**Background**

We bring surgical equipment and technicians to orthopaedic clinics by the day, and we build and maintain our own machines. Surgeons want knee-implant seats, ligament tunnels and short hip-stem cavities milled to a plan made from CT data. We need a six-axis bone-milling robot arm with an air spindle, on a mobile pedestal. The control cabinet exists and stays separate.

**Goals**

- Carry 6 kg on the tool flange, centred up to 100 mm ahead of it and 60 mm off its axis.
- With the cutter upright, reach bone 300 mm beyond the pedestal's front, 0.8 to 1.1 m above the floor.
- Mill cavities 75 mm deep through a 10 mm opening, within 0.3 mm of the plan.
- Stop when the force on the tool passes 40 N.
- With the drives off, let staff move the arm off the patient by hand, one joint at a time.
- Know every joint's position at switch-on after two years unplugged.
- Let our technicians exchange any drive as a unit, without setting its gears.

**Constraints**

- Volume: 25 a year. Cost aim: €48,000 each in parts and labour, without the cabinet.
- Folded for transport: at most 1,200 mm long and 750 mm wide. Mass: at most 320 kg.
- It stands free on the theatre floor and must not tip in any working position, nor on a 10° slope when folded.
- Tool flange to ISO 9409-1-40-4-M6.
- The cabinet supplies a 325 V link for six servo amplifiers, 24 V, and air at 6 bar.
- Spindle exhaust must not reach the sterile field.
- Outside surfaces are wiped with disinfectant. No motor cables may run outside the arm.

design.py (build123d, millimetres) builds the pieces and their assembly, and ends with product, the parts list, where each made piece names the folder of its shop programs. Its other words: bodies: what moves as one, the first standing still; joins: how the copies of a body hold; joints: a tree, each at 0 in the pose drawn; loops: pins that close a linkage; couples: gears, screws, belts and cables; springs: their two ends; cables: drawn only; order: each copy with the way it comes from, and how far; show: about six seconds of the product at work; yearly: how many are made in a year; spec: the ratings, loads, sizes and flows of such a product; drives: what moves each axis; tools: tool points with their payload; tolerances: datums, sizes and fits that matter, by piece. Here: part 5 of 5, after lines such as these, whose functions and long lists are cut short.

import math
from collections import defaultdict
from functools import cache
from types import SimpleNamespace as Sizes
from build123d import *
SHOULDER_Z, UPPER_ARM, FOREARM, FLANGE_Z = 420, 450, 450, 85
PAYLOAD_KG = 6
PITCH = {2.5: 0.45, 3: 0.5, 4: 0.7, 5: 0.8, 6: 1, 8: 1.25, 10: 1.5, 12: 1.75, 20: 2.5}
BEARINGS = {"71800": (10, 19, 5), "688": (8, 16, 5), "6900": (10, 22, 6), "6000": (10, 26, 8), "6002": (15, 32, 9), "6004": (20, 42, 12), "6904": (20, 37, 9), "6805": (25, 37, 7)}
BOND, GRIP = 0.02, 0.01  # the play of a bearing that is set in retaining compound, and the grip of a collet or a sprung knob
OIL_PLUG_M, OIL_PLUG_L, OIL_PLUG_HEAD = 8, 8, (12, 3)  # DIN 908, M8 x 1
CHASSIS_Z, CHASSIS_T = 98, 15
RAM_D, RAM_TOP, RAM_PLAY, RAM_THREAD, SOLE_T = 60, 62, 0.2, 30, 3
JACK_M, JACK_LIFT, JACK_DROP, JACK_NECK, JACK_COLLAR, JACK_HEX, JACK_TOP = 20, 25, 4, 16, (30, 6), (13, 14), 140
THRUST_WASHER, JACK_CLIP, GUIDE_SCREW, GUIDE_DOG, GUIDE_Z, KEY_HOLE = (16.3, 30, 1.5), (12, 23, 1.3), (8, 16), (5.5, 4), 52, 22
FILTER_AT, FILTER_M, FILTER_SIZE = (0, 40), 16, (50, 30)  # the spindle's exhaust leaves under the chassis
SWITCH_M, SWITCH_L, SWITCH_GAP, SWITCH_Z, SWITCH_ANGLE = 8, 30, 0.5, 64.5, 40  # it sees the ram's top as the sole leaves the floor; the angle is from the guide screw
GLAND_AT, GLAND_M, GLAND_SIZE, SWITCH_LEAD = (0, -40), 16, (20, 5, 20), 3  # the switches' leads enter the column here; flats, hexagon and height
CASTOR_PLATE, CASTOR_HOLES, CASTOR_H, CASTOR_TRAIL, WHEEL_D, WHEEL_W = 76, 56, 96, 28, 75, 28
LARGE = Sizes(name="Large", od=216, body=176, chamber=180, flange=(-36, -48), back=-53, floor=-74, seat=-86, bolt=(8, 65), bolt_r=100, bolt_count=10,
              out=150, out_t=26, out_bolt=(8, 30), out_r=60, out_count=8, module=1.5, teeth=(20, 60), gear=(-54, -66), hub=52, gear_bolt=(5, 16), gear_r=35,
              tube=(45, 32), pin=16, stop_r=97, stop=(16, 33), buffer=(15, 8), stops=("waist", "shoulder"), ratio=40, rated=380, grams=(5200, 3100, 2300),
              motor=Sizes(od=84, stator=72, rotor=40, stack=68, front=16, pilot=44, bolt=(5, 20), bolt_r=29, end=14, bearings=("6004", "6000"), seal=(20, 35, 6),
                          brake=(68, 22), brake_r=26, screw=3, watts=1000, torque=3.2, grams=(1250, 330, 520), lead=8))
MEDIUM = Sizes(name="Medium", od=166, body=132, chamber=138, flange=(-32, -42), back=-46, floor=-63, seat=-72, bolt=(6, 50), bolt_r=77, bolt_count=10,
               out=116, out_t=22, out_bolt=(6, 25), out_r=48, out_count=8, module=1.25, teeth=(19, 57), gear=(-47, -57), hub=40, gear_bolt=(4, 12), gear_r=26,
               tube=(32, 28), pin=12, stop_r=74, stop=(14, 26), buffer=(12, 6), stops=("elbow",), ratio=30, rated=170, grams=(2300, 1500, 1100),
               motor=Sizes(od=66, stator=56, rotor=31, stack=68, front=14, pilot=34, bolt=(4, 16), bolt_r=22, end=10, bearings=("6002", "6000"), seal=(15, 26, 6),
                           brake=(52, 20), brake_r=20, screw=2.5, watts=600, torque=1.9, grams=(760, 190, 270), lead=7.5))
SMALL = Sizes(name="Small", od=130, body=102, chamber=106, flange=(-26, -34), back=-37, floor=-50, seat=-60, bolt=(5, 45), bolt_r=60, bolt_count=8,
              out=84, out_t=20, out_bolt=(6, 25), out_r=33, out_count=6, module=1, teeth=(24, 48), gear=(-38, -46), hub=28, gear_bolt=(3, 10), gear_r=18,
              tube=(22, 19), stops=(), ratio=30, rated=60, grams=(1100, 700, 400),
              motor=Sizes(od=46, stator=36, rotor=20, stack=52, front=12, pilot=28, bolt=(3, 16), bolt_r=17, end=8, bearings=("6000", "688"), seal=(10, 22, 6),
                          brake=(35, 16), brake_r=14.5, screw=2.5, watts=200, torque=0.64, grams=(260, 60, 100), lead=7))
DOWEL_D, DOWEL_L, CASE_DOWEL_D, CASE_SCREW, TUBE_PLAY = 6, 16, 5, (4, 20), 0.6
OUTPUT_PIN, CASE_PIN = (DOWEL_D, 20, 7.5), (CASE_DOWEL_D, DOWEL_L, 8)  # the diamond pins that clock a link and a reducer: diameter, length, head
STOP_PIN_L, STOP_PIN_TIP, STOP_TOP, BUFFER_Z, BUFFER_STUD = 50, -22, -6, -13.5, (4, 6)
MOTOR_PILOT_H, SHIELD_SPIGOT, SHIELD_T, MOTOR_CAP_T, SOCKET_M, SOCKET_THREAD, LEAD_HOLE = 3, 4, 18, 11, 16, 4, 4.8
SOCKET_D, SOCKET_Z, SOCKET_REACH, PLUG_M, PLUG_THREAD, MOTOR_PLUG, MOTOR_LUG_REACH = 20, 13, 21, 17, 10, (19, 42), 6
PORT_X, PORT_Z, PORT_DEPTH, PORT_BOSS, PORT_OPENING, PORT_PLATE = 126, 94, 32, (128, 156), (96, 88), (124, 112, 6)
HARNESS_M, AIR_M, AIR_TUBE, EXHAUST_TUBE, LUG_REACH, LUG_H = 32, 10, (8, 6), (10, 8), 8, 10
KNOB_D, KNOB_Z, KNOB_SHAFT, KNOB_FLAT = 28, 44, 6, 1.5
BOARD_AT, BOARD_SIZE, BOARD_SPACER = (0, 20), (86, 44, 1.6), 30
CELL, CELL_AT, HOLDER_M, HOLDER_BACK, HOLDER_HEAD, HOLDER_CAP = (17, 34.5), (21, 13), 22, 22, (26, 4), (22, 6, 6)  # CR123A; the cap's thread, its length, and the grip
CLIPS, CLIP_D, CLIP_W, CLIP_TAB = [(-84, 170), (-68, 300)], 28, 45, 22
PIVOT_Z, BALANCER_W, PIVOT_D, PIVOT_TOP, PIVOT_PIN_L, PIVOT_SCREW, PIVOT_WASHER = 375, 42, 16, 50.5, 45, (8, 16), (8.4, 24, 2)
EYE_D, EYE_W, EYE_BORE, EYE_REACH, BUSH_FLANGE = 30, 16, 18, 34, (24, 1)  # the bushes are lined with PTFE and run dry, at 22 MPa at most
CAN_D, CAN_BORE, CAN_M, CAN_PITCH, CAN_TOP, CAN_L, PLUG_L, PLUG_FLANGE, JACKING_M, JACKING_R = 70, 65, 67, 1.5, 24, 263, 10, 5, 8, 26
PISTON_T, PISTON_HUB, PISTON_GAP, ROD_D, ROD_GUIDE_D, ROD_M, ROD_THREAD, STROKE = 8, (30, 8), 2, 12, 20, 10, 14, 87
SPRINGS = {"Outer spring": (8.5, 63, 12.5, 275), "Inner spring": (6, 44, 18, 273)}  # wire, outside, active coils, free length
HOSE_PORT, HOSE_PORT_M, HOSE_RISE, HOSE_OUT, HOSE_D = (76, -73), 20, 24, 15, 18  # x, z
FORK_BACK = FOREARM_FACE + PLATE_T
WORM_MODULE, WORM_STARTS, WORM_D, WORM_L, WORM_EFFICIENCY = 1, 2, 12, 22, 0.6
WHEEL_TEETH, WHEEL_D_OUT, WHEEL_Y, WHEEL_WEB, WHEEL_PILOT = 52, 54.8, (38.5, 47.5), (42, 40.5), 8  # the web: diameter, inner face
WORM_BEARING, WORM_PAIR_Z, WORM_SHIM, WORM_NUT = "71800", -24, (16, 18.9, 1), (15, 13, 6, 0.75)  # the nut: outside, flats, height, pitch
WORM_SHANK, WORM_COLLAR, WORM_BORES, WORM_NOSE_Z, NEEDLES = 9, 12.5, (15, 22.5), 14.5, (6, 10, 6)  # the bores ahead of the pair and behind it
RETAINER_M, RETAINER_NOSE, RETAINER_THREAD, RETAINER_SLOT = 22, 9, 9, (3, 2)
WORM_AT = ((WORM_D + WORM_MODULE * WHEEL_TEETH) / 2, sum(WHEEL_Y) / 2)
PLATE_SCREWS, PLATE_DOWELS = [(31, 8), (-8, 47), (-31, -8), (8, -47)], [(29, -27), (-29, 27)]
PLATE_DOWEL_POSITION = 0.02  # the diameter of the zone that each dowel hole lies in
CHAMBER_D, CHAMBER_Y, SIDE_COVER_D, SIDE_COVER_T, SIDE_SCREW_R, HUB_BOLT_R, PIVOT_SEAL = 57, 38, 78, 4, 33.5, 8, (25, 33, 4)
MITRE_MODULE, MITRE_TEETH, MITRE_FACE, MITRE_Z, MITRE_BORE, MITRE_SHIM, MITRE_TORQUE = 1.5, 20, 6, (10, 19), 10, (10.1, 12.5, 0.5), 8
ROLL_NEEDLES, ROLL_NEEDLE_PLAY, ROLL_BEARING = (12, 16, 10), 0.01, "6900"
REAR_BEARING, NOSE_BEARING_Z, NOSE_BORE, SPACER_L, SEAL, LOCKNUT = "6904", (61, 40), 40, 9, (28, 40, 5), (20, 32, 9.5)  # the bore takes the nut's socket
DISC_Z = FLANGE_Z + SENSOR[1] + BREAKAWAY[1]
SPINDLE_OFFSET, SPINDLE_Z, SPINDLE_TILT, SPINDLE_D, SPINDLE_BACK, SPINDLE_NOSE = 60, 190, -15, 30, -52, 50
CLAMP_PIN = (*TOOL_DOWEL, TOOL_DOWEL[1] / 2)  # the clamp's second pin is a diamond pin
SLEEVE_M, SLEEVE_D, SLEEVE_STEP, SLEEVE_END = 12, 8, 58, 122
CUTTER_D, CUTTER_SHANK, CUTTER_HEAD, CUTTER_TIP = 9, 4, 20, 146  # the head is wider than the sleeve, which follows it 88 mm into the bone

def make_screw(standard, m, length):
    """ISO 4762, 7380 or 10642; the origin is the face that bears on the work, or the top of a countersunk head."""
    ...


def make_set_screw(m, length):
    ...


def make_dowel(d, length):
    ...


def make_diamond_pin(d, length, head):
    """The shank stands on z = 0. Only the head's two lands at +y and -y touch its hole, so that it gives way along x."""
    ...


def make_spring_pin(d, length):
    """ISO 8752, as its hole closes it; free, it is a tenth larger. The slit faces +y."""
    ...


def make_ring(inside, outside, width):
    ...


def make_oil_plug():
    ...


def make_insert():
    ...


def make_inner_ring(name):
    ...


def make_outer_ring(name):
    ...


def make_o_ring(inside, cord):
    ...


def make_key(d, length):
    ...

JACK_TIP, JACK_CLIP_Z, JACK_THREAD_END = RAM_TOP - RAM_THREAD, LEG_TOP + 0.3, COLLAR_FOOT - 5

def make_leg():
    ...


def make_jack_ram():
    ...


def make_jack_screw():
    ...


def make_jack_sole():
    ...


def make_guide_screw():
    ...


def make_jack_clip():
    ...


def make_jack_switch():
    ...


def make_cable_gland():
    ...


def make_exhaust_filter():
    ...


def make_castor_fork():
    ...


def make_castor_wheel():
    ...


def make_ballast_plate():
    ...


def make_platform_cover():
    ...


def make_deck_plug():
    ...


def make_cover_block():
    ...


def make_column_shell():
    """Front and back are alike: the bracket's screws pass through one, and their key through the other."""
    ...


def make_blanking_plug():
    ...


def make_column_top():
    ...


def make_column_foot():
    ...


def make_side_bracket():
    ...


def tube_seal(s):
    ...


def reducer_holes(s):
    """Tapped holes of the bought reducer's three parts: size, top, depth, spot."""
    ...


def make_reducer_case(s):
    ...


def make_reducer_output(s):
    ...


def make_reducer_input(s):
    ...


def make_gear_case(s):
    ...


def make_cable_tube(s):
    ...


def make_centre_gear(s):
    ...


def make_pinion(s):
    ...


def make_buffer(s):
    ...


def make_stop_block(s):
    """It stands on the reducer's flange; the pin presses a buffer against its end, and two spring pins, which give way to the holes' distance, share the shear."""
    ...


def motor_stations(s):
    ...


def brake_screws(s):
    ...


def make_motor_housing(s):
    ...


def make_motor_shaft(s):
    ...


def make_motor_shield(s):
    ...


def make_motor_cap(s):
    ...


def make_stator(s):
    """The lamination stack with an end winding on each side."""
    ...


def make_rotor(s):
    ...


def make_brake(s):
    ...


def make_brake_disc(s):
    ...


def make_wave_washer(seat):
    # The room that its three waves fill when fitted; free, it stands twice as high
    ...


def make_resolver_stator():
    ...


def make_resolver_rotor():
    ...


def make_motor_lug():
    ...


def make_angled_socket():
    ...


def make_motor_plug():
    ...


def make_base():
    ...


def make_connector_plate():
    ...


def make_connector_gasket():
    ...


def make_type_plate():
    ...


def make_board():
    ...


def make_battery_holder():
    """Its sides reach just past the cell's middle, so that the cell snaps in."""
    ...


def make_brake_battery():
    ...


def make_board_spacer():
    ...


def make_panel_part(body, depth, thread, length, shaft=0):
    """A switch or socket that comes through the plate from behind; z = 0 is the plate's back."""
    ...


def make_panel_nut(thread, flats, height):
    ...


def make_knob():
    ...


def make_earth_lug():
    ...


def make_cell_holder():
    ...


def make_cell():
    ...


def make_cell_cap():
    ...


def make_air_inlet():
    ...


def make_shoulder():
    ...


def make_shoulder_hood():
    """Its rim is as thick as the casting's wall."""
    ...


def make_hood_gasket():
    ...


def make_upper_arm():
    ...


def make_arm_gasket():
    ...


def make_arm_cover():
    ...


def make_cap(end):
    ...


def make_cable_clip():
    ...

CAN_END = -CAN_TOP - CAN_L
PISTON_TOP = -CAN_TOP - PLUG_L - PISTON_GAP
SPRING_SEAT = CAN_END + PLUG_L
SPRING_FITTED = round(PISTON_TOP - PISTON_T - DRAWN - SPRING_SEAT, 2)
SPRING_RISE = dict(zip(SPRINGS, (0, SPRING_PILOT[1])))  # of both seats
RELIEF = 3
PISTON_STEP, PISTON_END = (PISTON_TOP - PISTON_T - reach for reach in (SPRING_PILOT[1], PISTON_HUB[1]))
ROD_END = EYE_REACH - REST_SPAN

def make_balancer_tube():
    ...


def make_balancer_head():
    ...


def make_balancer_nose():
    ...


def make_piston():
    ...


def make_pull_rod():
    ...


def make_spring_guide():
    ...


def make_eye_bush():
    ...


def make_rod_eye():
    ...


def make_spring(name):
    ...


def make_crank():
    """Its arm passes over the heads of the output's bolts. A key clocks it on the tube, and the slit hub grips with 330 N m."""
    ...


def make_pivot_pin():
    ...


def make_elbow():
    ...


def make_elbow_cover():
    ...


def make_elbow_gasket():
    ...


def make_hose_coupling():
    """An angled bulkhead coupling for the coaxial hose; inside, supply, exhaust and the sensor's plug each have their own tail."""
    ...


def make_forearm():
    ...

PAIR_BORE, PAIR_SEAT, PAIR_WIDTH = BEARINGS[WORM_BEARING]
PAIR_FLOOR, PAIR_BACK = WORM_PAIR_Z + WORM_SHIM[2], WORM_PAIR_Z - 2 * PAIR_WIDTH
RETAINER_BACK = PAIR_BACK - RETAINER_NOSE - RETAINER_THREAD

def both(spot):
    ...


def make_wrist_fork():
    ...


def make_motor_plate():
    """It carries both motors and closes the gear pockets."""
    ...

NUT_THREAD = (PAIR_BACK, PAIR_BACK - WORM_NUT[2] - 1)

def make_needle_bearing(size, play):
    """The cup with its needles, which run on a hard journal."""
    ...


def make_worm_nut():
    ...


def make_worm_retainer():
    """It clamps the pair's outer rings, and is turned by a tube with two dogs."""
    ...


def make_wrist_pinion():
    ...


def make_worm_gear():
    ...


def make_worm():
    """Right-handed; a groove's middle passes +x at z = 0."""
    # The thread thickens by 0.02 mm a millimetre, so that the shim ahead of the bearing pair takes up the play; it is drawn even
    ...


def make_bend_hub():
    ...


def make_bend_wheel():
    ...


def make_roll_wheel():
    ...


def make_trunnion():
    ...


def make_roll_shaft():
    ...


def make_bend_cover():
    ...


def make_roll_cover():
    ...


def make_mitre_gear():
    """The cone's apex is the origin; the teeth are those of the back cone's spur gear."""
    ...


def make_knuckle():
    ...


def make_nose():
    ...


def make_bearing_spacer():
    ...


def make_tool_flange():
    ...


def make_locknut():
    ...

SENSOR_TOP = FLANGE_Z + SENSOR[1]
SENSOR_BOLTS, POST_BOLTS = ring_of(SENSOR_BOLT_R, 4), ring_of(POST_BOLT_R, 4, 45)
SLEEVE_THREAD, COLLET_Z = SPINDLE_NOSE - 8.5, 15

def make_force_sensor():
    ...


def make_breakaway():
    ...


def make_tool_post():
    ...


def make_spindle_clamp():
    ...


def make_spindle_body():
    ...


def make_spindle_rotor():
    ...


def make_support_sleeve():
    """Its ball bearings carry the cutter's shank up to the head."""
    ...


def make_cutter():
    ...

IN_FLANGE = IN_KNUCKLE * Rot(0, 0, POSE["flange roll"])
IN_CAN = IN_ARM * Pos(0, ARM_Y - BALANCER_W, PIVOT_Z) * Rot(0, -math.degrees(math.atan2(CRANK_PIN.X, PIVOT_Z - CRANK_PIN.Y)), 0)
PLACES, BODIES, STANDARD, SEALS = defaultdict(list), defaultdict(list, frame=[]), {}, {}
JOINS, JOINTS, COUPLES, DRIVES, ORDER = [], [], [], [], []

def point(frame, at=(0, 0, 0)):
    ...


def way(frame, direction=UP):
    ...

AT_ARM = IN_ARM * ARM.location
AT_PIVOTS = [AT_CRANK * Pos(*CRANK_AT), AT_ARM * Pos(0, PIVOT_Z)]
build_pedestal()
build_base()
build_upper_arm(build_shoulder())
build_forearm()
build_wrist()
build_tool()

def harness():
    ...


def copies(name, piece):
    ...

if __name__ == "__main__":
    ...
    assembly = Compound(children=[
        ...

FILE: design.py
        *copies("Leg", make_leg()),  # Leg
        *copies("Column foot", make_column_foot()),  # Column foot
        *copies("Column top", make_column_top()),  # Column top
        *copies("Column shell", make_column_shell()),  # Column shell
        *copies("Jack screw", make_jack_screw()),  # Jack screw
        *copies("Jack ram", make_jack_ram()),  # Jack ram
        *copies("Thrust washer", make_ring(*THRUST_WASHER)),  # Thrust washer
        *copies("Jack clip", make_jack_clip()),  # Jack clip
        *copies("Guide screw", make_guide_screw()),  # Guide screw
        *copies("Jack sole", make_jack_sole()),  # Jack sole
        *copies("Jack switch", make_jack_switch()),  # Jack switch
        *copies("Cable gland", make_cable_gland()),  # Cable gland
        *copies("Castor fork", make_castor_fork()),  # Castor fork
        *copies("Castor wheel", make_castor_wheel()),  # Castor wheel
        *copies("Ballast plate", make_ballast_plate()),  # Ballast plate
        *copies("Platform cover", make_platform_cover()),  # Platform cover
        *copies("Deck plug", make_deck_plug()),  # Deck plug
        *copies("Exhaust filter", make_exhaust_filter()),  # Exhaust filter
        *copies("Cover block", make_cover_block()),  # Cover block
        *copies("Side bracket", make_side_bracket()),  # Side bracket
        *copies("Blanking plug", make_blanking_plug()),  # Blanking plug
        *copies("Base", make_base()),  # Base
        *copies("Type plate", make_type_plate()),  # Type plate
        *copies("Large motor shaft", make_motor_shaft(LARGE)),  # Large motor shaft
        *copies("Large rotor", make_rotor(LARGE)),  # Large rotor
        *copies("Large motor housing", make_motor_housing(LARGE)),  # Large motor housing
        *copies("Large stator", make_stator(LARGE)),  # Large stator
        *copies("Large brake disc", make_brake_disc(LARGE)),  # Large brake disc
        *copies("Large brake", make_brake(LARGE)),  # Large brake
        *copies("Wave washer 26", make_wave_washer(26)),  # Wave washer 26
        *copies("Large motor shield", make_motor_shield(LARGE)),  # Large motor shield
        *copies("Resolver stator", make_resolver_stator()),  # Resolver stator
        *copies("Resolver rotor", make_resolver_rotor()),  # Resolver rotor
        *copies("Large motor cap", make_motor_cap(LARGE)),  # Large motor cap
        *copies("Angled socket", make_angled_socket()),  # Angled socket
        *copies("Motor plug", make_motor_plug()),  # Motor plug
        *copies("Motor earth lug", make_motor_lug()),  # Motor earth lug
        *copies("Large pinion", make_pinion(LARGE)),  # Large pinion
        *copies("Large reducer case", make_reducer_case(LARGE)),  # Large reducer case
        *copies("Large reducer input", make_reducer_input(LARGE)),  # Large reducer input
        *copies("Large reducer output", make_reducer_output(LARGE)),  # Large reducer output
        *copies("Large centre gear", make_centre_gear(LARGE)),  # Large centre gear
        *copies("Large stop block", make_stop_block(LARGE)),  # Large stop block
        *copies("Large buffer", make_buffer(LARGE)),  # Large buffer
        *copies("Large gear case", make_gear_case(LARGE)),  # Large gear case
        *copies("Oil plug", make_oil_plug()),  # Oil plug
        *copies("Large cable tube", make_cable_tube(LARGE)),  # Large cable tube
        *copies("Connector plate", make_connector_plate()),  # Connector plate
        *copies("Earth lug", make_earth_lug()),  # Earth lug
        *copies("Power socket", make_panel_part(38, 22, HARNESS_M, 18)),  # Power socket
        *copies("Socket nut", make_panel_nut(HARNESS_M, 36, 5)),  # Socket nut
        *copies("Signal socket", make_panel_part(38, 22, HARNESS_M, 18)),  # Signal socket
        *copies("Brake selector", make_panel_part(24, 20, 10, 12, KNOB_Z)),  # Brake selector
        *copies("Selector nut", make_panel_nut(10, 14, 3)),  # Selector nut
        *copies("Release button", make_panel_part(16, 20, 12, 11, 14)),  # Release button
        *copies("Button nut", make_panel_nut(12, 16, 3)),  # Button nut
        *copies("Selector knob", make_knob()),  # Selector knob
        *copies("Air inlet", make_air_inlet()),  # Air inlet
        *copies("Cell holder", make_cell_holder()),  # Cell holder
        *copies("Backup cell", make_cell()),  # Backup cell
        *copies("Cell cap", make_cell_cap()),  # Cell cap
        *copies("Board spacer", make_board_spacer()),  # Board spacer
        *copies("Brake board", make_board()),  # Brake board
        *copies("Battery holder", make_battery_holder()),  # Battery holder
        *copies("Brake battery", make_brake_battery()),  # Brake battery
        *copies("Counter board", make_board()),  # Counter board
        *copies("Connector gasket", make_connector_gasket()),  # Connector gasket
        *copies("Shoulder", make_shoulder()),  # Shoulder
        *copies("Crank", make_crank()),  # Crank
        *copies("Shoulder hood", make_shoulder_hood()),  # Shoulder hood
        *copies("Hood gasket", make_hood_gasket()),  # Hood gasket
        *copies("Upper arm", make_upper_arm()),  # Upper arm
        *copies("Elbow", make_elbow()),  # Elbow
        *copies("Medium motor shaft", make_motor_shaft(MEDIUM)),  # Medium motor shaft
        *copies("Medium rotor", make_rotor(MEDIUM)),  # Medium rotor
        *copies("Medium motor housing", make_motor_housing(MEDIUM)),  # Medium motor housing
        *copies("Medium stator", make_stator(MEDIUM)),  # Medium stator
        *copies("Medium brake disc", make_brake_disc(MEDIUM)),  # Medium brake disc
        *copies("Medium brake", make_brake(MEDIUM)),  # Medium brake
        *copies("Medium motor shield", make_motor_shield(MEDIUM)),  # Medium motor shield
        *copies("Medium motor cap", make_motor_cap(MEDIUM)),  # Medium motor cap
        *copies("Medium pinion", make_pinion(MEDIUM)),  # Medium pinion
        *copies("Medium reducer case", make_reducer_case(MEDIUM)),  # Medium reducer case
        *copies("Medium reducer input", make_reducer_input(MEDIUM)),  # Medium reducer input
        *copies("Medium reducer output", make_reducer_output(MEDIUM)),  # Medium reducer output
        *copies("Medium centre gear", make_centre_gear(MEDIUM)),  # Medium centre gear
        *copies("Medium stop block", make_stop_block(MEDIUM)),  # Medium stop block
        *copies("Medium buffer", make_buffer(MEDIUM)),  # Medium buffer
        *copies("Medium gear case", make_gear_case(MEDIUM)),  # Medium gear case
        *copies("Medium cable tube", make_cable_tube(MEDIUM)),  # Medium cable tube
        *copies("Small motor shaft", make_motor_shaft(SMALL)),  # Small motor shaft
        *copies("Small rotor", make_rotor(SMALL)),  # Small rotor
        *copies("Small motor housing", make_motor_housing(SMALL)),  # Small motor housing
        *copies("Small stator", make_stator(SMALL)),  # Small stator
        *copies("Small brake disc", make_brake_disc(SMALL)),  # Small brake disc
        *copies("Small brake", make_brake(SMALL)),  # Small brake
        *copies("Wave washer 16", make_wave_washer(16)),  # Wave washer 16
        *copies("Small motor shield", make_motor_shield(SMALL)),  # Small motor shield
        *copies("Small motor cap", make_motor_cap(SMALL)),  # Small motor cap
        *copies("Small pinion", make_pinion(SMALL)),  # Small pinion
        *copies("Small reducer case", make_reducer_case(SMALL)),  # Small reducer case
        *copies("Small reducer input", make_reducer_input(SMALL)),  # Small reducer input
        *copies("Small reducer output", make_reducer_output(SMALL)),  # Small reducer output
        *copies("Small centre gear", make_centre_gear(SMALL)),  # Small centre gear
        *copies("Small gear case", make_gear_case(SMALL)),  # Small gear case
        *copies("Small cable tube", make_cable_tube(SMALL)),  # Small cable tube
        *copies("Hose coupling", make_hose_coupling()),  # Hose coupling
        *copies("Elbow gasket", make_elbow_gasket()),  # Elbow gasket
        *copies("Elbow cover", make_elbow_cover()),  # Elbow cover
        *copies("Pull rod", make_pull_rod()),  # Pull rod
        *copies("Piston", make_piston()),  # Piston
        *copies("Inner spring", make_spring("Inner spring")),  # Inner spring
        *copies("Outer spring", make_spring("Outer spring")),  # Outer spring
        *copies("Spring guide", make_spring_guide()),  # Spring guide
        *copies("Balancer nose", make_balancer_nose()),  # Balancer nose
        *copies("Rod eye", make_rod_eye()),  # Rod eye
        *copies("Balancer tube", make_balancer_tube()),  # Balancer tube
        *copies("Balancer head", make_balancer_head()),  # Balancer head
        *copies("Eye bush", make_eye_bush()),  # Eye bush
        *copies("Pivot pin", make_pivot_pin()),  # Pivot pin
        *copies("Cable clip", make_cable_clip()),  # Cable clip
        *copies("Arm gasket", make_arm_gasket()),  # Arm gasket
        *copies("Arm cover", make_arm_cover()),  # Arm cover
        *copies("Shoulder cap", make_cap(0)),  # Shoulder cap
        *copies("Elbow cap", make_cap(1)),  # Elbow cap
        *copies("Forearm", make_forearm()),  # Forearm
        *copies("Wrist fork", make_wrist_fork()),  # Wrist fork
        *copies("Motor plate", make_motor_plate()),  # Motor plate
        *copies("Bearing 71800 inner", make_inner_ring("71800")),  # Bearing 71800 inner
        *copies("Bearing 71800 outer", make_outer_ring("71800")),  # Bearing 71800 outer
        *copies("Worm", make_worm()),  # Worm
        *copies("Worm shim", make_ring(*WORM_SHIM)),  # Worm shim
        *copies("Worm nut", make_worm_nut()),  # Worm nut
        *copies("Worm retainer", make_worm_retainer()),  # Worm retainer
        *copies("Needle bearing", make_needle_bearing(NEEDLES, BOND)),  # Needle bearing
        *copies("Worm gear", make_worm_gear()),  # Worm gear
        *copies("Wrist pinion", make_wrist_pinion()),  # Wrist pinion
        *copies("Knuckle", make_knuckle()),  # Knuckle
        *copies("Bend hub", make_bend_hub()),  # Bend hub
        *copies("Bend wheel", make_bend_wheel()),  # Bend wheel
        *copies("Roll shaft", make_roll_shaft()),  # Roll shaft
        *copies("Roll wheel", make_roll_wheel()),  # Roll wheel
        *copies("Trunnion", make_trunnion()),  # Trunnion
        *copies("Roll needle bearing", make_needle_bearing(ROLL_NEEDLES, ROLL_NEEDLE_PLAY)),  # Roll needle bearing
        *copies("Mitre gear", make_mitre_gear()),  # Mitre gear
        *copies("Mitre shim", make_ring(*MITRE_SHIM)),  # Mitre shim
        *copies("Nose", make_nose()),  # Nose
        *copies("Flange seal", make_ring(*SEAL)),  # Flange seal
        *copies("Tool flange", make_tool_flange()),  # Tool flange
        *copies("Bearing spacer", make_bearing_spacer()),  # Bearing spacer
        *copies("Locknut", make_locknut()),  # Locknut
        *copies("Bend cover", make_bend_cover()),  # Bend cover
        *copies("Roll cover", make_roll_cover()),  # Roll cover
        *copies("Force sensor", make_force_sensor()),  # Force sensor
        *copies("Breakaway", make_breakaway()),  # Breakaway
        *copies("Tool post", make_tool_post()),  # Tool post
        *copies("Spindle clamp", make_spindle_clamp()),  # Spindle clamp
        *copies("Spindle body", make_spindle_body()),  # Spindle body
        *copies("Spindle rotor", make_spindle_rotor()),  # Spindle rotor
        *copies("Support sleeve", make_support_sleeve()),  # Support sleeve
        *copies("Cutter", make_cutter()),  # Cutter
        *copies("Bearing 688 inner", make_inner_ring("688")),  # Bearing 688 inner
        *copies("Bearing 688 outer", make_outer_ring("688")),  # Bearing 688 outer
        *copies("Bearing 6000 inner", make_inner_ring("6000")),  # Bearing 6000 inner
        *copies("Bearing 6000 outer", make_outer_ring("6000")),  # Bearing 6000 outer
        *copies("Bearing 6002 inner", make_inner_ring("6002")),  # Bearing 6002 inner
        *copies("Bearing 6002 outer", make_outer_ring("6002")),  # Bearing 6002 outer
        *copies("Bearing 6004 inner", make_inner_ring("6004")),  # Bearing 6004 inner
        *copies("Bearing 6004 outer", make_outer_ring("6004")),  # Bearing 6004 outer
        *copies("Bearing 6805 inner", make_inner_ring("6805")),  # Bearing 6805 inner
        *copies("Bearing 6805 outer", make_outer_ring("6805")),  # Bearing 6805 outer
        *copies("Bearing 6900 inner", make_inner_ring("6900")),  # Bearing 6900 inner
        *copies("Bearing 6900 outer", make_outer_ring("6900")),  # Bearing 6900 outer
        *copies("Bearing 6904 inner", make_inner_ring("6904")),  # Bearing 6904 inner
        *copies("Bearing 6904 outer", make_outer_ring("6904")),  # Bearing 6904 outer
        *copies("Button screw M3x6", make_screw("ISO7380", 3, 6)),  # Button screw M3x6
        *copies("Button screw M4x8", make_screw("ISO7380", 4, 8)),  # Button screw M4x8
        *copies("Button screw M8x16", make_screw("ISO7380", 8, 16)),  # Button screw M8x16
        *copies("Button screw M10x16", make_screw("ISO7380", 10, 16)),  # Button screw M10x16
        *copies("Cap screw M2.5x4", make_screw("ISO4762", 2.5, 4)),  # Cap screw M2.5x4
        *copies("Cap screw M2.5x16", make_screw("ISO4762", 2.5, 16)),  # Cap screw M2.5x16
        *copies("Cap screw M2.5x35", make_screw("ISO4762", 2.5, 35)),  # Cap screw M2.5x35
        *copies("Cap screw M3x8", make_screw("ISO4762", 3, 8)),  # Cap screw M3x8
        *copies("Cap screw M3x10", make_screw("ISO4762", 3, 10)),  # Cap screw M3x10
        *copies("Cap screw M3x16", make_screw("ISO4762", 3, 16)),  # Cap screw M3x16
        *copies("Cap screw M3x35", make_screw("ISO4762", 3, 35)),  # Cap screw M3x35
        *copies("Cap screw M4x6", make_screw("ISO4762", 4, 6)),  # Cap screw M4x6
        *copies("Cap screw M4x12", make_screw("ISO4762", 4, 12)),  # Cap screw M4x12
        *copies("Cap screw M4x16", make_screw("ISO4762", 4, 16)),  # Cap screw M4x16
        *copies("Cap screw M4x18", make_screw("ISO4762", 4, 18)),  # Cap screw M4x18
        *copies("Cap screw M4x20", make_screw("ISO4762", 4, 20)),  # Cap screw M4x20
        *copies("Cap screw M4x30", make_screw("ISO4762", 4, 30)),  # Cap screw M4x30
        *copies("Cap screw M5x10", make_screw("ISO4762", 5, 10)),  # Cap screw M5x10
        *copies("Cap screw M5x14", make_screw("ISO4762", 5, 14)),  # Cap screw M5x14
        *copies("Cap screw M5x16", make_screw("ISO4762", 5, 16)),  # Cap screw M5x16
        *copies("Cap screw M5x18", make_screw("ISO4762", 5, 18)),  # Cap screw M5x18
        *copies("Cap screw M5x20", make_screw("ISO4762", 5, 20)),  # Cap screw M5x20
        *copies("Cap screw M5x30", make_screw("ISO4762", 5, 30)),  # Cap screw M5x30
        *copies("Cap screw M5x45", make_screw("ISO4762", 5, 45)),  # Cap screw M5x45
        *copies("Cap screw M5x50", make_screw("ISO4762", 5, 50)),  # Cap screw M5x50
        *copies("Cap screw M6x20", make_screw("ISO4762", 6, 20)),  # Cap screw M6x20
        *copies("Cap screw M6x25", make_screw("ISO4762", 6, 25)),  # Cap screw M6x25
        *copies("Cap screw M6x50", make_screw("ISO4762", 6, 50)),  # Cap screw M6x50
        *copies("Cap screw M8x16", make_screw("ISO4762", 8, 16)),  # Cap screw M8x16
        *copies("Cap screw M8x20", make_screw("ISO4762", 8, 20)),  # Cap screw M8x20
        *copies("Cap screw M8x30", make_screw("ISO4762", 8, 30)),  # Cap screw M8x30
        *copies("Cap screw M8x65", make_screw("ISO4762", 8, 65)),  # Cap screw M8x65
        *copies("Cap screw M10x30", make_screw("ISO4762", 10, 30)),  # Cap screw M10x30
        *copies("Cap screw M10x45", make_screw("ISO4762", 10, 45)),  # Cap screw M10x45
        *copies("Cap screw M12x40", make_screw("ISO4762", 12, 40)),  # Cap screw M12x40
        *copies("Cap screw M12x75", make_screw("ISO4762", 12, 75)),  # Cap screw M12x75
        *copies("Dowel 4x10", make_dowel(4, 10)),  # Dowel 4x10
        *copies("Dowel 4x16", make_dowel(4, 16)),  # Dowel 4x16
        *copies("Dowel 4x30", make_dowel(4, 30)),  # Dowel 4x30
        *copies("Dowel 5x16", make_dowel(5, 16)),  # Dowel 5x16
        *copies("Dowel 6x16", make_dowel(6, 16)),  # Dowel 6x16
        *copies("Dowel 8x20", make_dowel(8, 20)),  # Dowel 8x20
        *copies("Dowel 12x50", make_dowel(12, 50)),  # Dowel 12x50
        *copies("Dowel 16x50", make_dowel(16, 50)),  # Dowel 16x50
        *copies("Output diamond pin", make_diamond_pin(*OUTPUT_PIN)),  # Output diamond pin
        *copies("Case diamond pin", make_diamond_pin(*CASE_PIN)),  # Case diamond pin
        *copies("Clamp diamond pin", make_diamond_pin(*CLAMP_PIN)),  # Clamp diamond pin
        *copies("Spring pin", make_spring_pin(CASE_DOWEL_D, DOWEL_L)),  # Spring pin
        *copies("Flat screw M3x10", make_screw("ISO10642", 3, 10)),  # Flat screw M3x10
        *copies("Flat screw M4x14", make_screw("ISO10642", 4, 14)),  # Flat screw M4x14
        *copies("Flat screw M6x16", make_screw("ISO10642", 6, 16)),  # Flat screw M6x16
        *copies("Insert M6", make_insert()),  # Insert M6
        *copies("Key 2x6 for 8", make_key(8, 6)),  # Key 2x6 for 8
        *copies("Key 3x8 for 10", make_key(10, 8)),  # Key 3x8 for 10
        *copies("Key 4x8 for 12", make_key(12, 8)),  # Key 4x8 for 12
        *copies("Key 4x10 for 12", make_key(12, 10)),  # Key 4x10 for 12
        *copies("Key 5x10 for 14", make_key(14, 10)),  # Key 5x10 for 14
        *copies("Key 6x25 for 42", make_key(42, 25)),  # Key 6x25 for 42
        *copies("Lip seal 10x22x6", make_ring(*SMALL.motor.seal)),  # Lip seal 10x22x6
        *copies("Lip seal 15x26x6", make_ring(*MEDIUM.motor.seal)),  # Lip seal 15x26x6
        *copies("Lip seal 20x35x6", make_ring(*LARGE.motor.seal)),  # Lip seal 20x35x6
        *copies("Lip seal 22x32x7", make_ring(*tube_seal(SMALL))),  # Lip seal 22x32x7
        *copies("Lip seal 25x33x4", make_ring(*PIVOT_SEAL)),  # Lip seal 25x33x4
        *copies("Lip seal 32x42x7", make_ring(*tube_seal(MEDIUM))),  # Lip seal 32x42x7
        *copies("Lip seal 45x55x7", make_ring(*tube_seal(LARGE))),  # Lip seal 45x55x7
        *copies("O ring 22x1", make_o_ring(22, 1)),  # O ring 22x1

        *copies("O ring 36x2", make_o_ring(36, 2)),  # O ring 36x2
        *copies("O ring 106x2", make_o_ring(106, 2)),  # O ring 106x2
        *copies("O ring 119x3", make_o_ring(119, 3)),  # O ring 119x3
        *copies("O ring 138x2", make_o_ring(138, 2)),  # O ring 138x2
        *copies("O ring 179x3", make_o_ring(179, 3)),  # O ring 179x3
        *copies("O ring 180x2", make_o_ring(180, 2)),  # O ring 180x2
        *copies("Pivot washer", make_ring(*PIVOT_WASHER)),  # Pivot washer
        *copies("Set screw M4x4", make_set_screw(4, 4)),  # Set screw M4x4
        *copies("Set screw M8x6", make_set_screw(8, 6)),  # Set screw M8x6
        *copies("Set screw M12x10", make_set_screw(12, 10)),  # Set screw M12x10
    ])

WHITE, NAVY, CAP_COLOUR, WRIST_METAL, BLACK = "#e6e9e2 paint", "#101a2b paint", "#10181e paint", "#70766e anodised aluminium", "#15181a anodised aluminium"
ALUMINIUM, CAST, STEEL, STAINLESS, GEAR_STEEL, SHAFT_STEEL = "aluminium 6061-T6", "aluminium A356", "mild steel S235", "stainless steel 303", "case-hardening steel 16MnCr5", "alloy steel 42CrMo4"
HARD_STAINLESS, BRONZE, ACETAL, RUBBER, SPONGE = "stainless steel 420", "phosphor bronze", "acetal (POM)", "rubber NBR", "foam"


def thread(male, d, z0, z1, spot=(0, 0), pitch=None):
    return {"male": male, "d": d, "pitch": pitch or PITCH[d], "from": [*spot, z0], "to": [*spot, z1]}


def made(material, finish, *names, **more):
    return {name: {"folder": name.lower().replace(" ", "_"), "material": material, "finish": finish, **more} for name in names}


def bought(name, what, finish, grams, *threads, material="steel"):
    return {name: {"bought": what, "finish": finish, "material": material, "grams": grams, **({"threads": list(threads)} if threads else {})}}


def drive_pieces(s):
    name, m, z = s.name, s.motor, motor_stations(s)
    pieces = {**made(ALUMINIUM, "aluminium", f"{name} gear case", f"{name} motor shield"), **made(ALUMINIUM, BLACK, f"{name} motor housing", f"{name} motor cap"),
              **made(GEAR_STEEL, "steel", f"{name} centre gear", f"{name} pinion"), **made(SHAFT_STEEL, "steel", f"{name} motor shaft", f"{name} cable tube")}
    reducer = f"hollow cycloidal reducer {s.od} mm, {s.ratio}:1, {s.rated} N m, with main bearings and lip seals"
    for (part, tapped_holes), grams in zip(reducer_holes(s).items(), s.grams):
        pieces |= bought(f"{name} reducer {part}", reducer, "steel", grams, *(thread(False, d, top, top - depth, spot) for d, top, depth, spot in tapped_holes))
    motor, brake = f"frameless brushless servo motor {m.stator} mm, 325 V {m.watts} W {m.torque} N m, with three PTC thermistors in series", f"spring-applied brake {m.brake[0]} mm, 24 V, {round(1.4 * m.torque, 1)} N m"
    pieces |= bought(f"{name} stator", motor, "copper", m.grams[0]) | bought(f"{name} rotor", motor, "dark grey steel", m.grams[1])
    pieces |= bought(f"{name} brake", brake, "zinc steel", round(0.9 * m.grams[2]), *(thread(False, m.screw, z.brake, z.brake + 8, spot) for spot in brake_screws(s)))
    pieces |= bought(f"{name} brake disc", brake, "steel", round(0.1 * m.grams[2]))
    if s.stops:
        pieces |= made(SHAFT_STEEL, "blackened steel", f"{name} stop block")
        pieces |= bought(f"{name} buffer", "polyurethane buffer {} x {} with M{}x{} stud".format(*s.buffer, *BUFFER_STUD), "#d8a020 rubber", 6, thread(True, BUFFER_STUD[0], 0, -BUFFER_STUD[1]), material="rubber")
    return pieces


CASTOR, SPINDLE_UNIT = f"swivel castor {WHEEL_D} mm, 150 kg, polyurethane tread", "surgical air motor, 6 bar, 65000 rpm, 200 W, 4 mm collet"
RESOLVER_UNIT = "brushless resolver size 08 (rotary encoder), 7 V 10 kHz"
WORM_SET = f"ground duplex worm set, module {WORM_MODULE}, {WHEEL_TEETH}:{WORM_STARTS}, {WORM_AT[0]:g} mm centres, case-hardened worm and throated CuSn12Ni wheel, 16 N m"
HOLDER_UNIT = f"sealed panel holder M{HOLDER_M}x1.5 for a CR123A cell, with contact springs and screw cap"
WORM_BEARING_UNIT = "angular-contact ball bearing {} {}x{}x{}, open, matched for a preloaded pair".format(WORM_BEARING, *BEARINGS[WORM_BEARING])
REAR_BEARING_UNIT = "deep-groove ball bearing {} {}x{}x{}".format(REAR_BEARING, *BEARINGS[REAR_BEARING])
DIAMOND_PIN = "diamond locating pin {}x{}, hardened and ground, slip-fit shank, head {:g} long"
PIECES = {
    **made(STEEL, NAVY, "Chassis plate", "Front skirt", "Rear skirt", "Column shell", "Column top", "Column foot", "Ballast plate"),
    **made(STEEL, NAVY, "Leg"), **made(STEEL, "blackened steel", "Jack ram", threads=[thread(False, JACK_M, RAM_TOP, JACK_TIP)]),
    **made(SHAFT_STEEL, "blackened steel", "Jack screw", threads=[thread(True, JACK_M, JACK_TIP, JACK_THREAD_END)]),
    **made(RUBBER, "black rubber", "Jack sole", "Connector gasket"),
    **made(SPONGE, "#d5d8d2 rubber", "Arm gasket", "Elbow gasket"), **made(SPONGE, "#10181e rubber", "Hood gasket"),
    **made("ABS", NAVY, "Platform cover"), **made("ABS", "black plastic", "Cover block"),
    **made(ALUMINIUM, NAVY, "Side bracket", "Connector plate"), **made(ALUMINIUM, BLACK, "Type plate"),
    **made(CAST, WHITE, "Base", "Shoulder", "Upper arm", "Elbow", "Forearm"), **made(ALUMINIUM, WHITE, "Arm cover", "Elbow cover"),
    **made("PA12", CAP_COLOUR, "Shoulder hood", "Shoulder cap", "Elbow cap"), **made("FR4", "green", "Brake board", "Counter board"),
    **drive_pieces(LARGE), **drive_pieces(MEDIUM), **drive_pieces(SMALL),
    **made(SHAFT_STEEL, "blackened steel", "Crank"),
    **made(STEEL, "zinc steel", "Balancer tube", threads=[thread(False, CAN_M, z, z + reach, pitch=CAN_PITCH) for z, reach in ((-CAN_TOP, -PLUG_L), (CAN_END, PLUG_L))]),
    **made(SHAFT_STEEL, "blackened steel", "Balancer head", threads=[thread(True, CAN_M, -CAN_TOP - RELIEF, -CAN_TOP - PLUG_L, pitch=CAN_PITCH)]),
    **made(BRONZE, "bronze", "Balancer nose", threads=[thread(True, CAN_M, CAN_END + RELIEF, SPRING_SEAT, pitch=CAN_PITCH)]),
    **made(BRONZE, "bronze", "Piston", threads=[thread(False, ROD_M, PISTON_TOP, PISTON_END)]),
    **made(SHAFT_STEEL, "steel", "Pull rod", threads=[thread(True, ROD_M, PISTON_TOP - 0.5, PISTON_END + RELIEF), thread(True, ROD_M, ROD_END - RELIEF, ROD_END - ROD_THREAD)]),
    **made(SHAFT_STEEL, "blackened steel", "Rod eye", threads=[thread(False, ROD_M, EYE_REACH, EYE_REACH - ROD_THREAD - 3)]),
    **made("spring steel", "blackened steel", *SPRINGS), **made(ACETAL, "white plastic", "Spring guide"),
    **made(ALUMINIUM, WRIST_METAL, "Wrist fork", threads=[thread(False, RETAINER_M, RETAINER_BACK, PAIR_BACK - 4, spot, 1) for spot in both(WORM_AT)]),
    **made(ALUMINIUM, WRIST_METAL, "Motor plate", "Bend cover", "Roll cover"), **made(ALUMINIUM, "nickel", "Knuckle", "Nose"),
    **made(GEAR_STEEL, "steel", "Wrist pinion", "Worm gear", "Roll shaft"), **made(SHAFT_STEEL, "steel", "Bearing spacer"),
    **made(SHAFT_STEEL, "steel", "Worm nut", threads=[thread(False, PAIR_BORE, PAIR_BACK, PAIR_BACK - WORM_NUT[2], pitch=WORM_NUT[3])]),
    **made(SHAFT_STEEL, "steel", "Worm retainer", threads=[thread(True, RETAINER_M, PAIR_BACK - RETAINER_NOSE, RETAINER_BACK, pitch=1)]),
    **made(HARD_STAINLESS, "stainless steel", "Bend hub", "Trunnion", "Tool flange"), **made(STAINLESS, "stainless steel", "Tool post", "Spindle clamp"),
    **bought("Worm", WORM_SET, "steel", 68, thread(True, PAIR_BORE, *NUT_THREAD, pitch=WORM_NUT[3])),
    **bought("Bend wheel", WORM_SET, "bronze", 130, material=BRONZE), **bought("Roll wheel", WORM_SET, "bronze", 135, material=BRONZE),
    **bought("Castor fork", CASTOR, "zinc steel", 420), **bought("Castor wheel", CASTOR, "#6d6870 plastic", 180, material="PA6"),
    **bought("Resolver stator", RESOLVER_UNIT, "steel", 18), **bought("Resolver rotor", RESOLVER_UNIT, "copper", 7),
    **bought("Angled socket", "keyed 17-pole angled hybrid motor socket, 630 V 14 A", "nickel", 45, thread(True, SOCKET_M, 0, SOCKET_THREAD, pitch=1),
             {**thread(True, PLUG_M, 0, 0, pitch=1), "from": [SOCKET_REACH - PLUG_THREAD, 0, -SOCKET_Z], "to": [SOCKET_REACH, 0, -SOCKET_Z]}, material="zinc"),
    **bought("Motor plug", "keyed 17-pole hybrid motor plug M17 with crimp contacts, 630 V 14 A", "nickel", 30, thread(False, PLUG_M, 0, PLUG_THREAD, pitch=1), material="zinc"),
    **bought("Motor earth lug", "ring terminal M2.5 with serrated eye, for the protective earth", "tin", 0.2, material="copper"),
    **bought("Power socket", "keyed 23-pole jam-nut panel socket M32, 500 V 16 A", "black plastic", 110, thread(True, HARNESS_M, 0, 18, pitch=1.5), material="zinc"),
    **bought("Signal socket", "keyed 66-pole jam-nut panel socket M32, 50 V 5 A", "black plastic", 90, thread(True, HARNESS_M, 0, 18, pitch=1.5), material="zinc"),
    **bought("Earth lug", "angled ring terminal M4 with serrated eye, for the protective earth", "tin", 1.5, material="copper"),
    **bought("Brake selector", "rotary switch, 7 positions, 24 V 2 A", "black plastic", 35, thread(True, 10, 0, 12, pitch=0.75), material="PA6"),
    **bought("Release button", "guarded push button 12 mm, 24 V 2 A", "black plastic", 12, thread(True, 12, 0, 11, pitch=1), material="PA6"),
    **bought("Socket nut", "gland nut M32x1.5", "black plastic", 13, thread(False, HARNESS_M, 0, 5, pitch=1.5), material="brass"),
    **bought("Selector nut", "panel nut M10x0.75", "blackened steel", 2, thread(False, 10, 0, 3, pitch=0.75)),
    **bought("Button nut", "panel nut M12x1", "blackened steel", 2, thread(False, 12, 0, 3, pitch=1)),
    **bought("Selector knob", "push-on ball knob 28 mm with spring clip, for a 6 mm D-shaft", "black plastic", 14, material="PA6"),
    **bought("Air inlet", "screw-in air plug M10x1 with a barb for 8 mm tube, 10 bar", "nickel", 20, thread(True, AIR_M, 0, -PORT_PLATE[2], pitch=1), material="brass"),
    **bought("Cell holder", HOLDER_UNIT, "black plastic", 9, thread(True, HOLDER_M, 0, -PORT_PLATE[2], pitch=1.5),
             thread(True, HOLDER_CAP[0], HOLDER_HEAD[1], HOLDER_HEAD[1] + HOLDER_CAP[1], pitch=1), material="PA6"),
    **bought("Cell cap", HOLDER_UNIT, "black plastic", 4, thread(False, HOLDER_CAP[0], HOLDER_HEAD[1], HOLDER_HEAD[1] + HOLDER_CAP[1] + 2, pitch=1), material="PA6"),
    **bought("Backup cell", "primary lithium cell CR123A, 3 V 1500 mAh, with PTC protection", "nickel", 17),
    **bought("Battery holder", "circuit-board holder for an 18650 cell, with contact springs", "black plastic", 10, material="PA6"),
    **bought("Brake battery", "rechargeable lithium iron phosphate cell 18650, 3.2 V 1100 mAh, 10 A", "nickel", 40),
    **bought("Jack switch", "inductive proximity switch M8x1, 1.5 mm, normally closed, 24 V 10 mA, IP67", "nickel", 12, thread(True, SWITCH_M, 0, SWITCH_L - 6, pitch=1), material="stainless steel"),
    **bought("Cable gland", "cable gland M16x1.5 with an insert for four 3 mm cables", "grey plastic", 9, thread(True, GLAND_M, 0, -CHASSIS_T, pitch=1.5), material="PA6"),
    **bought("Board spacer", "hexagon spacer M3x30, male and female", "brass", 6, thread(True, 3, 0, -5), thread(False, 3, BOARD_SPACER, BOARD_SPACER - 8), material="brass"),
    **bought("Hose coupling", "angled swivel coupling M20x1.5 for a coaxial air hose, with a signal plug, 10 bar", "#d9d9d4 plastic", 110, thread(True, HOSE_PORT_M, 0, -20, pitch=1.5), material="brass"),
    **bought("Exhaust filter", "exhaust filter and silencer M16x1.5 with a barb for 10 mm tube, 400 l/min", "black plastic", 45, thread(True, FILTER_M, 0, CHASSIS_T, pitch=1.5), material="PA6"),
    **bought("Deck plug", f"blanking grommet for a {KEY_HOLE} mm hole", "#101a2b rubber", 2, material="rubber EPDM"),
    **bought("Thrust washer", "PTFE-lined thrust washer 16x30x1.5", "bronze", 6),
    **bought("Guide screw", "dog-point set screw ISO 4028 M{}x{}".format(*GUIDE_SCREW), "blackened steel", 5, thread(True, GUIDE_SCREW[0], GUIDE_DOG[1], GUIDE_SCREW[1])),
    **bought("Oil plug", "screw plug DIN 908 M8x1 with bonded seal", "stainless steel", 5, thread(True, OIL_PLUG_M, 0, -OIL_PLUG_L, pitch=1), material="stainless steel"),
    **bought("Blanking plug", "snap-in blanking plug for a 9 mm hole", "#101a2b plastic", 0.5, material="LDPE"),
    **bought("Cable clip", f"cushioned P-clip {CLIP_D} mm", "zinc steel", 15),
    **bought("Pivot pin", f"hardened pull dowel {PIVOT_D}x{PIVOT_PIN_L}, ground h8, with an internal thread M{PIVOT_SCREW[0]}", "steel", 62, thread(False, PIVOT_SCREW[0], 0, -PIVOT_SCREW[1])),
    **bought("Output diamond pin", DIAMOND_PIN.format(*OUTPUT_PIN), "steel", 4), **bought("Case diamond pin", DIAMOND_PIN.format(*CASE_PIN), "steel", 2),
    **bought("Clamp diamond pin", DIAMOND_PIN.format(*CLAMP_PIN), "stainless steel", 0.8, material=HARD_STAINLESS),
    **bought("Spring pin", f"slotted spring pin ISO 8752 {CASE_DOWEL_D}x{DOWEL_L}, heavy duty", "blackened steel", 1.5, material="spring steel"),
    **bought("Eye bush", f"PTFE-lined flanged bush {PIVOT_D}x{EYE_BORE}x{EYE_W + BUSH_FLANGE[1]}, steel-backed, 140 MPa", "tin", 8),
    **bought("Pivot washer", "large washer ISO 7093 M8", "zinc steel", 6),
    **{name: bought(name, "lip seal {}x{}x{} FKM".format(*size), "black rubber", round(size[1] * size[2] / 30), material="rubber FKM")[name] for name, size in {**SEALS, "Flange seal": SEAL}.items()},
    **bought(f"Bearing {WORM_BEARING} inner", WORM_BEARING_UNIT, "steel", 2), **bought(f"Bearing {WORM_BEARING} outer", WORM_BEARING_UNIT, "steel", 3),
    **bought("Needle bearing", "drawn-cup needle bearing HK0606 {}x{}x{}".format(*NEEDLES), "steel", 1.5),
    **bought("Roll needle bearing", "drawn-cup needle bearing HK1210 {}x{}x{}".format(*ROLL_NEEDLES), "steel", 4.6),
    **bought(f"Bearing {REAR_BEARING} inner", REAR_BEARING_UNIT, "steel", 12), **bought(f"Bearing {REAR_BEARING} outer", REAR_BEARING_UNIT, "steel", 25),
    **bought("Worm shim", "precision shim ring 16x19, 1 mm nominal, in steps of 0.01", "steel", 0.6),
    **bought("Mitre shim", "precision shim ring 10x12.5, 0.5 mm nominal, in steps of 0.01", "steel", 0.2),
    **bought("Wave washer 26", "wave spring washer for a 26 mm bearing, 60 N", "blackened steel", 0.4, material="spring steel"),
    **bought("Wave washer 16", "wave spring washer for a 16 mm bearing, 25 N", "blackened steel", 0.1, material="spring steel"),
    **bought("Locknut", "self-locking bearing nut M20x1", "steel", 26, thread(False, LOCKNUT[0], 0, LOCKNUT[2], pitch=1)),
    **bought("Mitre gear", f"case-hardened and ground mitre gear, module {MITRE_MODULE}, {MITRE_TEETH} teeth", "steel", 26),
    **bought("Force sensor", "six-axis force and torque sensor, 24 V 2 W, 400 Hz", "#2c3a5c anodised aluminium", 260, *(thread(False, 5, SENSOR_TOP, SENSOR_TOP - 10, spot) for spot in SENSOR_BOLTS), material="aluminium"),
    **bought("Breakaway", "spring-loaded breakaway coupling, 58 mm", "stainless steel", 380, *(thread(False, 5, DISC_Z, DISC_Z - 11, spot) for spot in POST_BOLTS), material="stainless steel"),
    **bought("Spindle body", SPINDLE_UNIT, "stainless steel", 330, thread(False, SLEEVE_M, SPINDLE_NOSE, SPINDLE_NOSE - 9, pitch=1), material="stainless steel"),
    **bought("Spindle rotor", SPINDLE_UNIT, "stainless steel", 70, material="stainless steel"),
    **bought("Support sleeve", "straight attachment M12x1 of the air motor, with ball bearings for a 4 mm shank", "stainless steel", 38, thread(True, SLEEVE_M, SLEEVE_THREAD, SPINDLE_NOSE, pitch=1), material="stainless steel"),
    **bought("Cutter", f"sterile bone cutter {CUTTER_D} mm, hardened and ground", "stainless steel", 15, material="stainless steel 420"),
    **STANDARD,
}

product = {
    "name": "Orthopaedic milling robot",
    "yearly": 25,
    "pieces": PIECES,
    "bodies": dict(BODIES),
    # Glue on a round seat is retaining compound. Screws, switches, bearing nuts, the worms' retainers and the balancer's threads are set with threadlocker;
    # liquid gasket closes the motors' faces, the screw holes in the gear cases and cable tubes, the set screws in upper arm, elbow and roll cover,
    # the bosses under the arm's cover, and the wrist's plate, nose and covers. Neither is listed
    # Through their plugs, drives 1 to 4 are filled with semi-fluid grease NLGI 00, and the wrist with food-grade polyglycol oil ISO VG 220,
    # which reaches the spur stages through the worms' open bearings. The balancer's can is closed with its springs, guide and piston coated in lithium grease NLGI 2.
    "joins": JOINS,
    # The tube's two dowels carry the balancer's torque, so their holes are reamed through tube and gear case once these are screwed together.
    # The dowel holes of fork and motor plate are reamed in one set-up with the worms' bearing seats, and held to a close position.
    "tolerances": {"together": [["Large gear case", "Large cable tube"]],
                   **{name: {"features": [{"at": [*spot, FORK_BACK + into], "d": 4, "size": "H7", "position": PLATE_DOWEL_POSITION} for spot in PLATE_DOWELS]}
                      for name, into in (("Wrist fork", 4), ("Motor plate", -4))}},
    # The ranges are the arm's own. The controller keeps the wrist off the pedestal, and within HOSE_LIMITS while the hose is on
    "joints": JOINTS,
    "couples": COUPLES,
    "loops": [{"between": ["balancer rod", "shoulder"], "at": point(AT_PIVOTS[0], (0, 0, BALANCER_W)), "axis": way(AT_ARM)}],
    "springs": [{"copy": f"{name}-1", "from": ["balancer can", point(IN_CAN, (0, 0, SPRING_SEAT + rise))], "to": ["balancer rod", point(IN_CAN, (0, 0, SPRING_SEAT + SPRING_FITTED - rise))]}
                for name, rise in SPRING_RISE.items()],
    "drives": DRIVES,
    "tools": [{"on": "Tool flange-1", "at": point(IN_FLANGE, (0, 0, FLANGE_Z)), "payload_kg": PAYLOAD_KG}],
    # Supply, all from the control cabinet, where it is fused, through the two sockets and the air inlet:
    #   325 V link, six servo amplifiers: 4.5 A rated and 13.5 A peak for axes 1 and 2, 2.8 and 8.4 A for axis 3,
    #   1 and 3 A for axis 4, 1 and 1.5 A for axis 5, 0.5 and 0.75 A for axis 6.
    #   24 V, 3 A: six brake outputs (0.5, 0.5, 0.4 and three of 0.25 A) by way of the brake board, the force sensor (0.1 A), and the charger of the
    #   brake board's battery (0.2 A). When this supply fails, the board steps the battery up to 24 V for the one brake that is chosen.
    #   A bridge in the cabinet's power plug closes the battery's circuit, so that no brake opens without the cabinet's resistors across the motors.
    #   7 V at 10 kHz, 50 mA each: six resolvers, read by their amplifiers and by the counter board.
    #   5 V, 1 mA each: six thermistor inputs, one on each amplifier; a winding at 130 C trips the stop circuit.
    #   24 V, 30 mA: the counter board, which keeps each motor's whole turns and reports them over RS-485. Unplugged, it runs on its lithium cell
    #   and pulses the resolvers itself, so the joint angles survive a move by hand: 55 uA from 1500 mAh, or three years. It reports a weak cell,
    #   which is changed from outside with the cabinet on, and no count is lost. After a change of motor, the count is set at the zero marks,
    #   and the arm is calibrated again before its next patient.
    #   24 V, 40 mA: four jack switches, each with an input of the stop circuit. Their three-core leads (supply, return, signal) are tied under the chassis and rise through the column.
    #   Air at 6 bar: the spindle, by way of the 8 mm tube, the coupling on the elbow and the inner hose.
    #   The exhaust returns by the outer hose and the 10 mm tube to the filter under the chassis, away from the sterile field.
    # Each motor's lead is a braided sleeve of loose ETFE cores, with no jacket: phases and earth of 1.8 mm (1.4 for the small motors),
    # a brake pair of 1 mm, a thermistor pair of 0.8 mm and three screened resolver pairs of 2.2 mm: with the screens, the plug's 17 poles.
    # Their contacts go into the plug after the lead is threaded. Behind the power socket its brake pair branches off to the brake board,
    # its thermistor pair to the signal socket, and its resolver pairs to the signal socket and the counter board
    # Each motor's earth ends on a lug in its shield and bonds the link that it sits in; the connector plate and the upper arm have earth wires of their own.
    # The bundle is held by the upper arm's clips and by ties round the motors
    # The sensor's lead runs inside the hose's sleeve and beside the air tube to the signal socket, for the cabinet's force input.
    # The selector chooses one brake, and it is released only while the button is held. With the link off, contactors in the cabinet
    # put resistors across the motors' phases, so that a released joint can be pushed, but sinks only slowly.
    # The cabinet's stop circuit ramps the axes down, then cuts the link, the brake outputs and the air, and nothing starts again until it is reset.
    "cables": harness(),
    "order": ORDER,
    "show": [
        {"move": {"waist": -28, "shoulder": -12, "elbow": -10, "forearm roll": 41, "wrist bend": -25, "flange roll": 30}, "seconds": 1.5},
        {"move": {"waist": -18, "shoulder": 14, "elbow": 6, "wrist bend": -35, "spindle": 720}, "seconds": 1.4},
        {"move": {"shoulder": 21, "elbow": -2, "wrist bend": -34, "spindle": 2160}, "seconds": 0.9, "steady": True},
        {"move": {"waist": -15, "forearm roll": 33, "flange roll": 55, "spindle": 3600}, "seconds": 0.8, "steady": True},
        {"move": {"waist": -18, "shoulder": 10, "elbow": 8, "forearm roll": 41, "flange roll": 30, "spindle": 4320}, "seconds": 0.8},
        {"move": {"waist": 0, "shoulder": 0, "elbow": 0, "forearm roll": 0, "wrist bend": 0, "flange roll": 0}, "seconds": 1.1},
    ],
    "spec": {"grams": 282000, "mates": [["Tool flange-1", "PCD 40"]]},
}
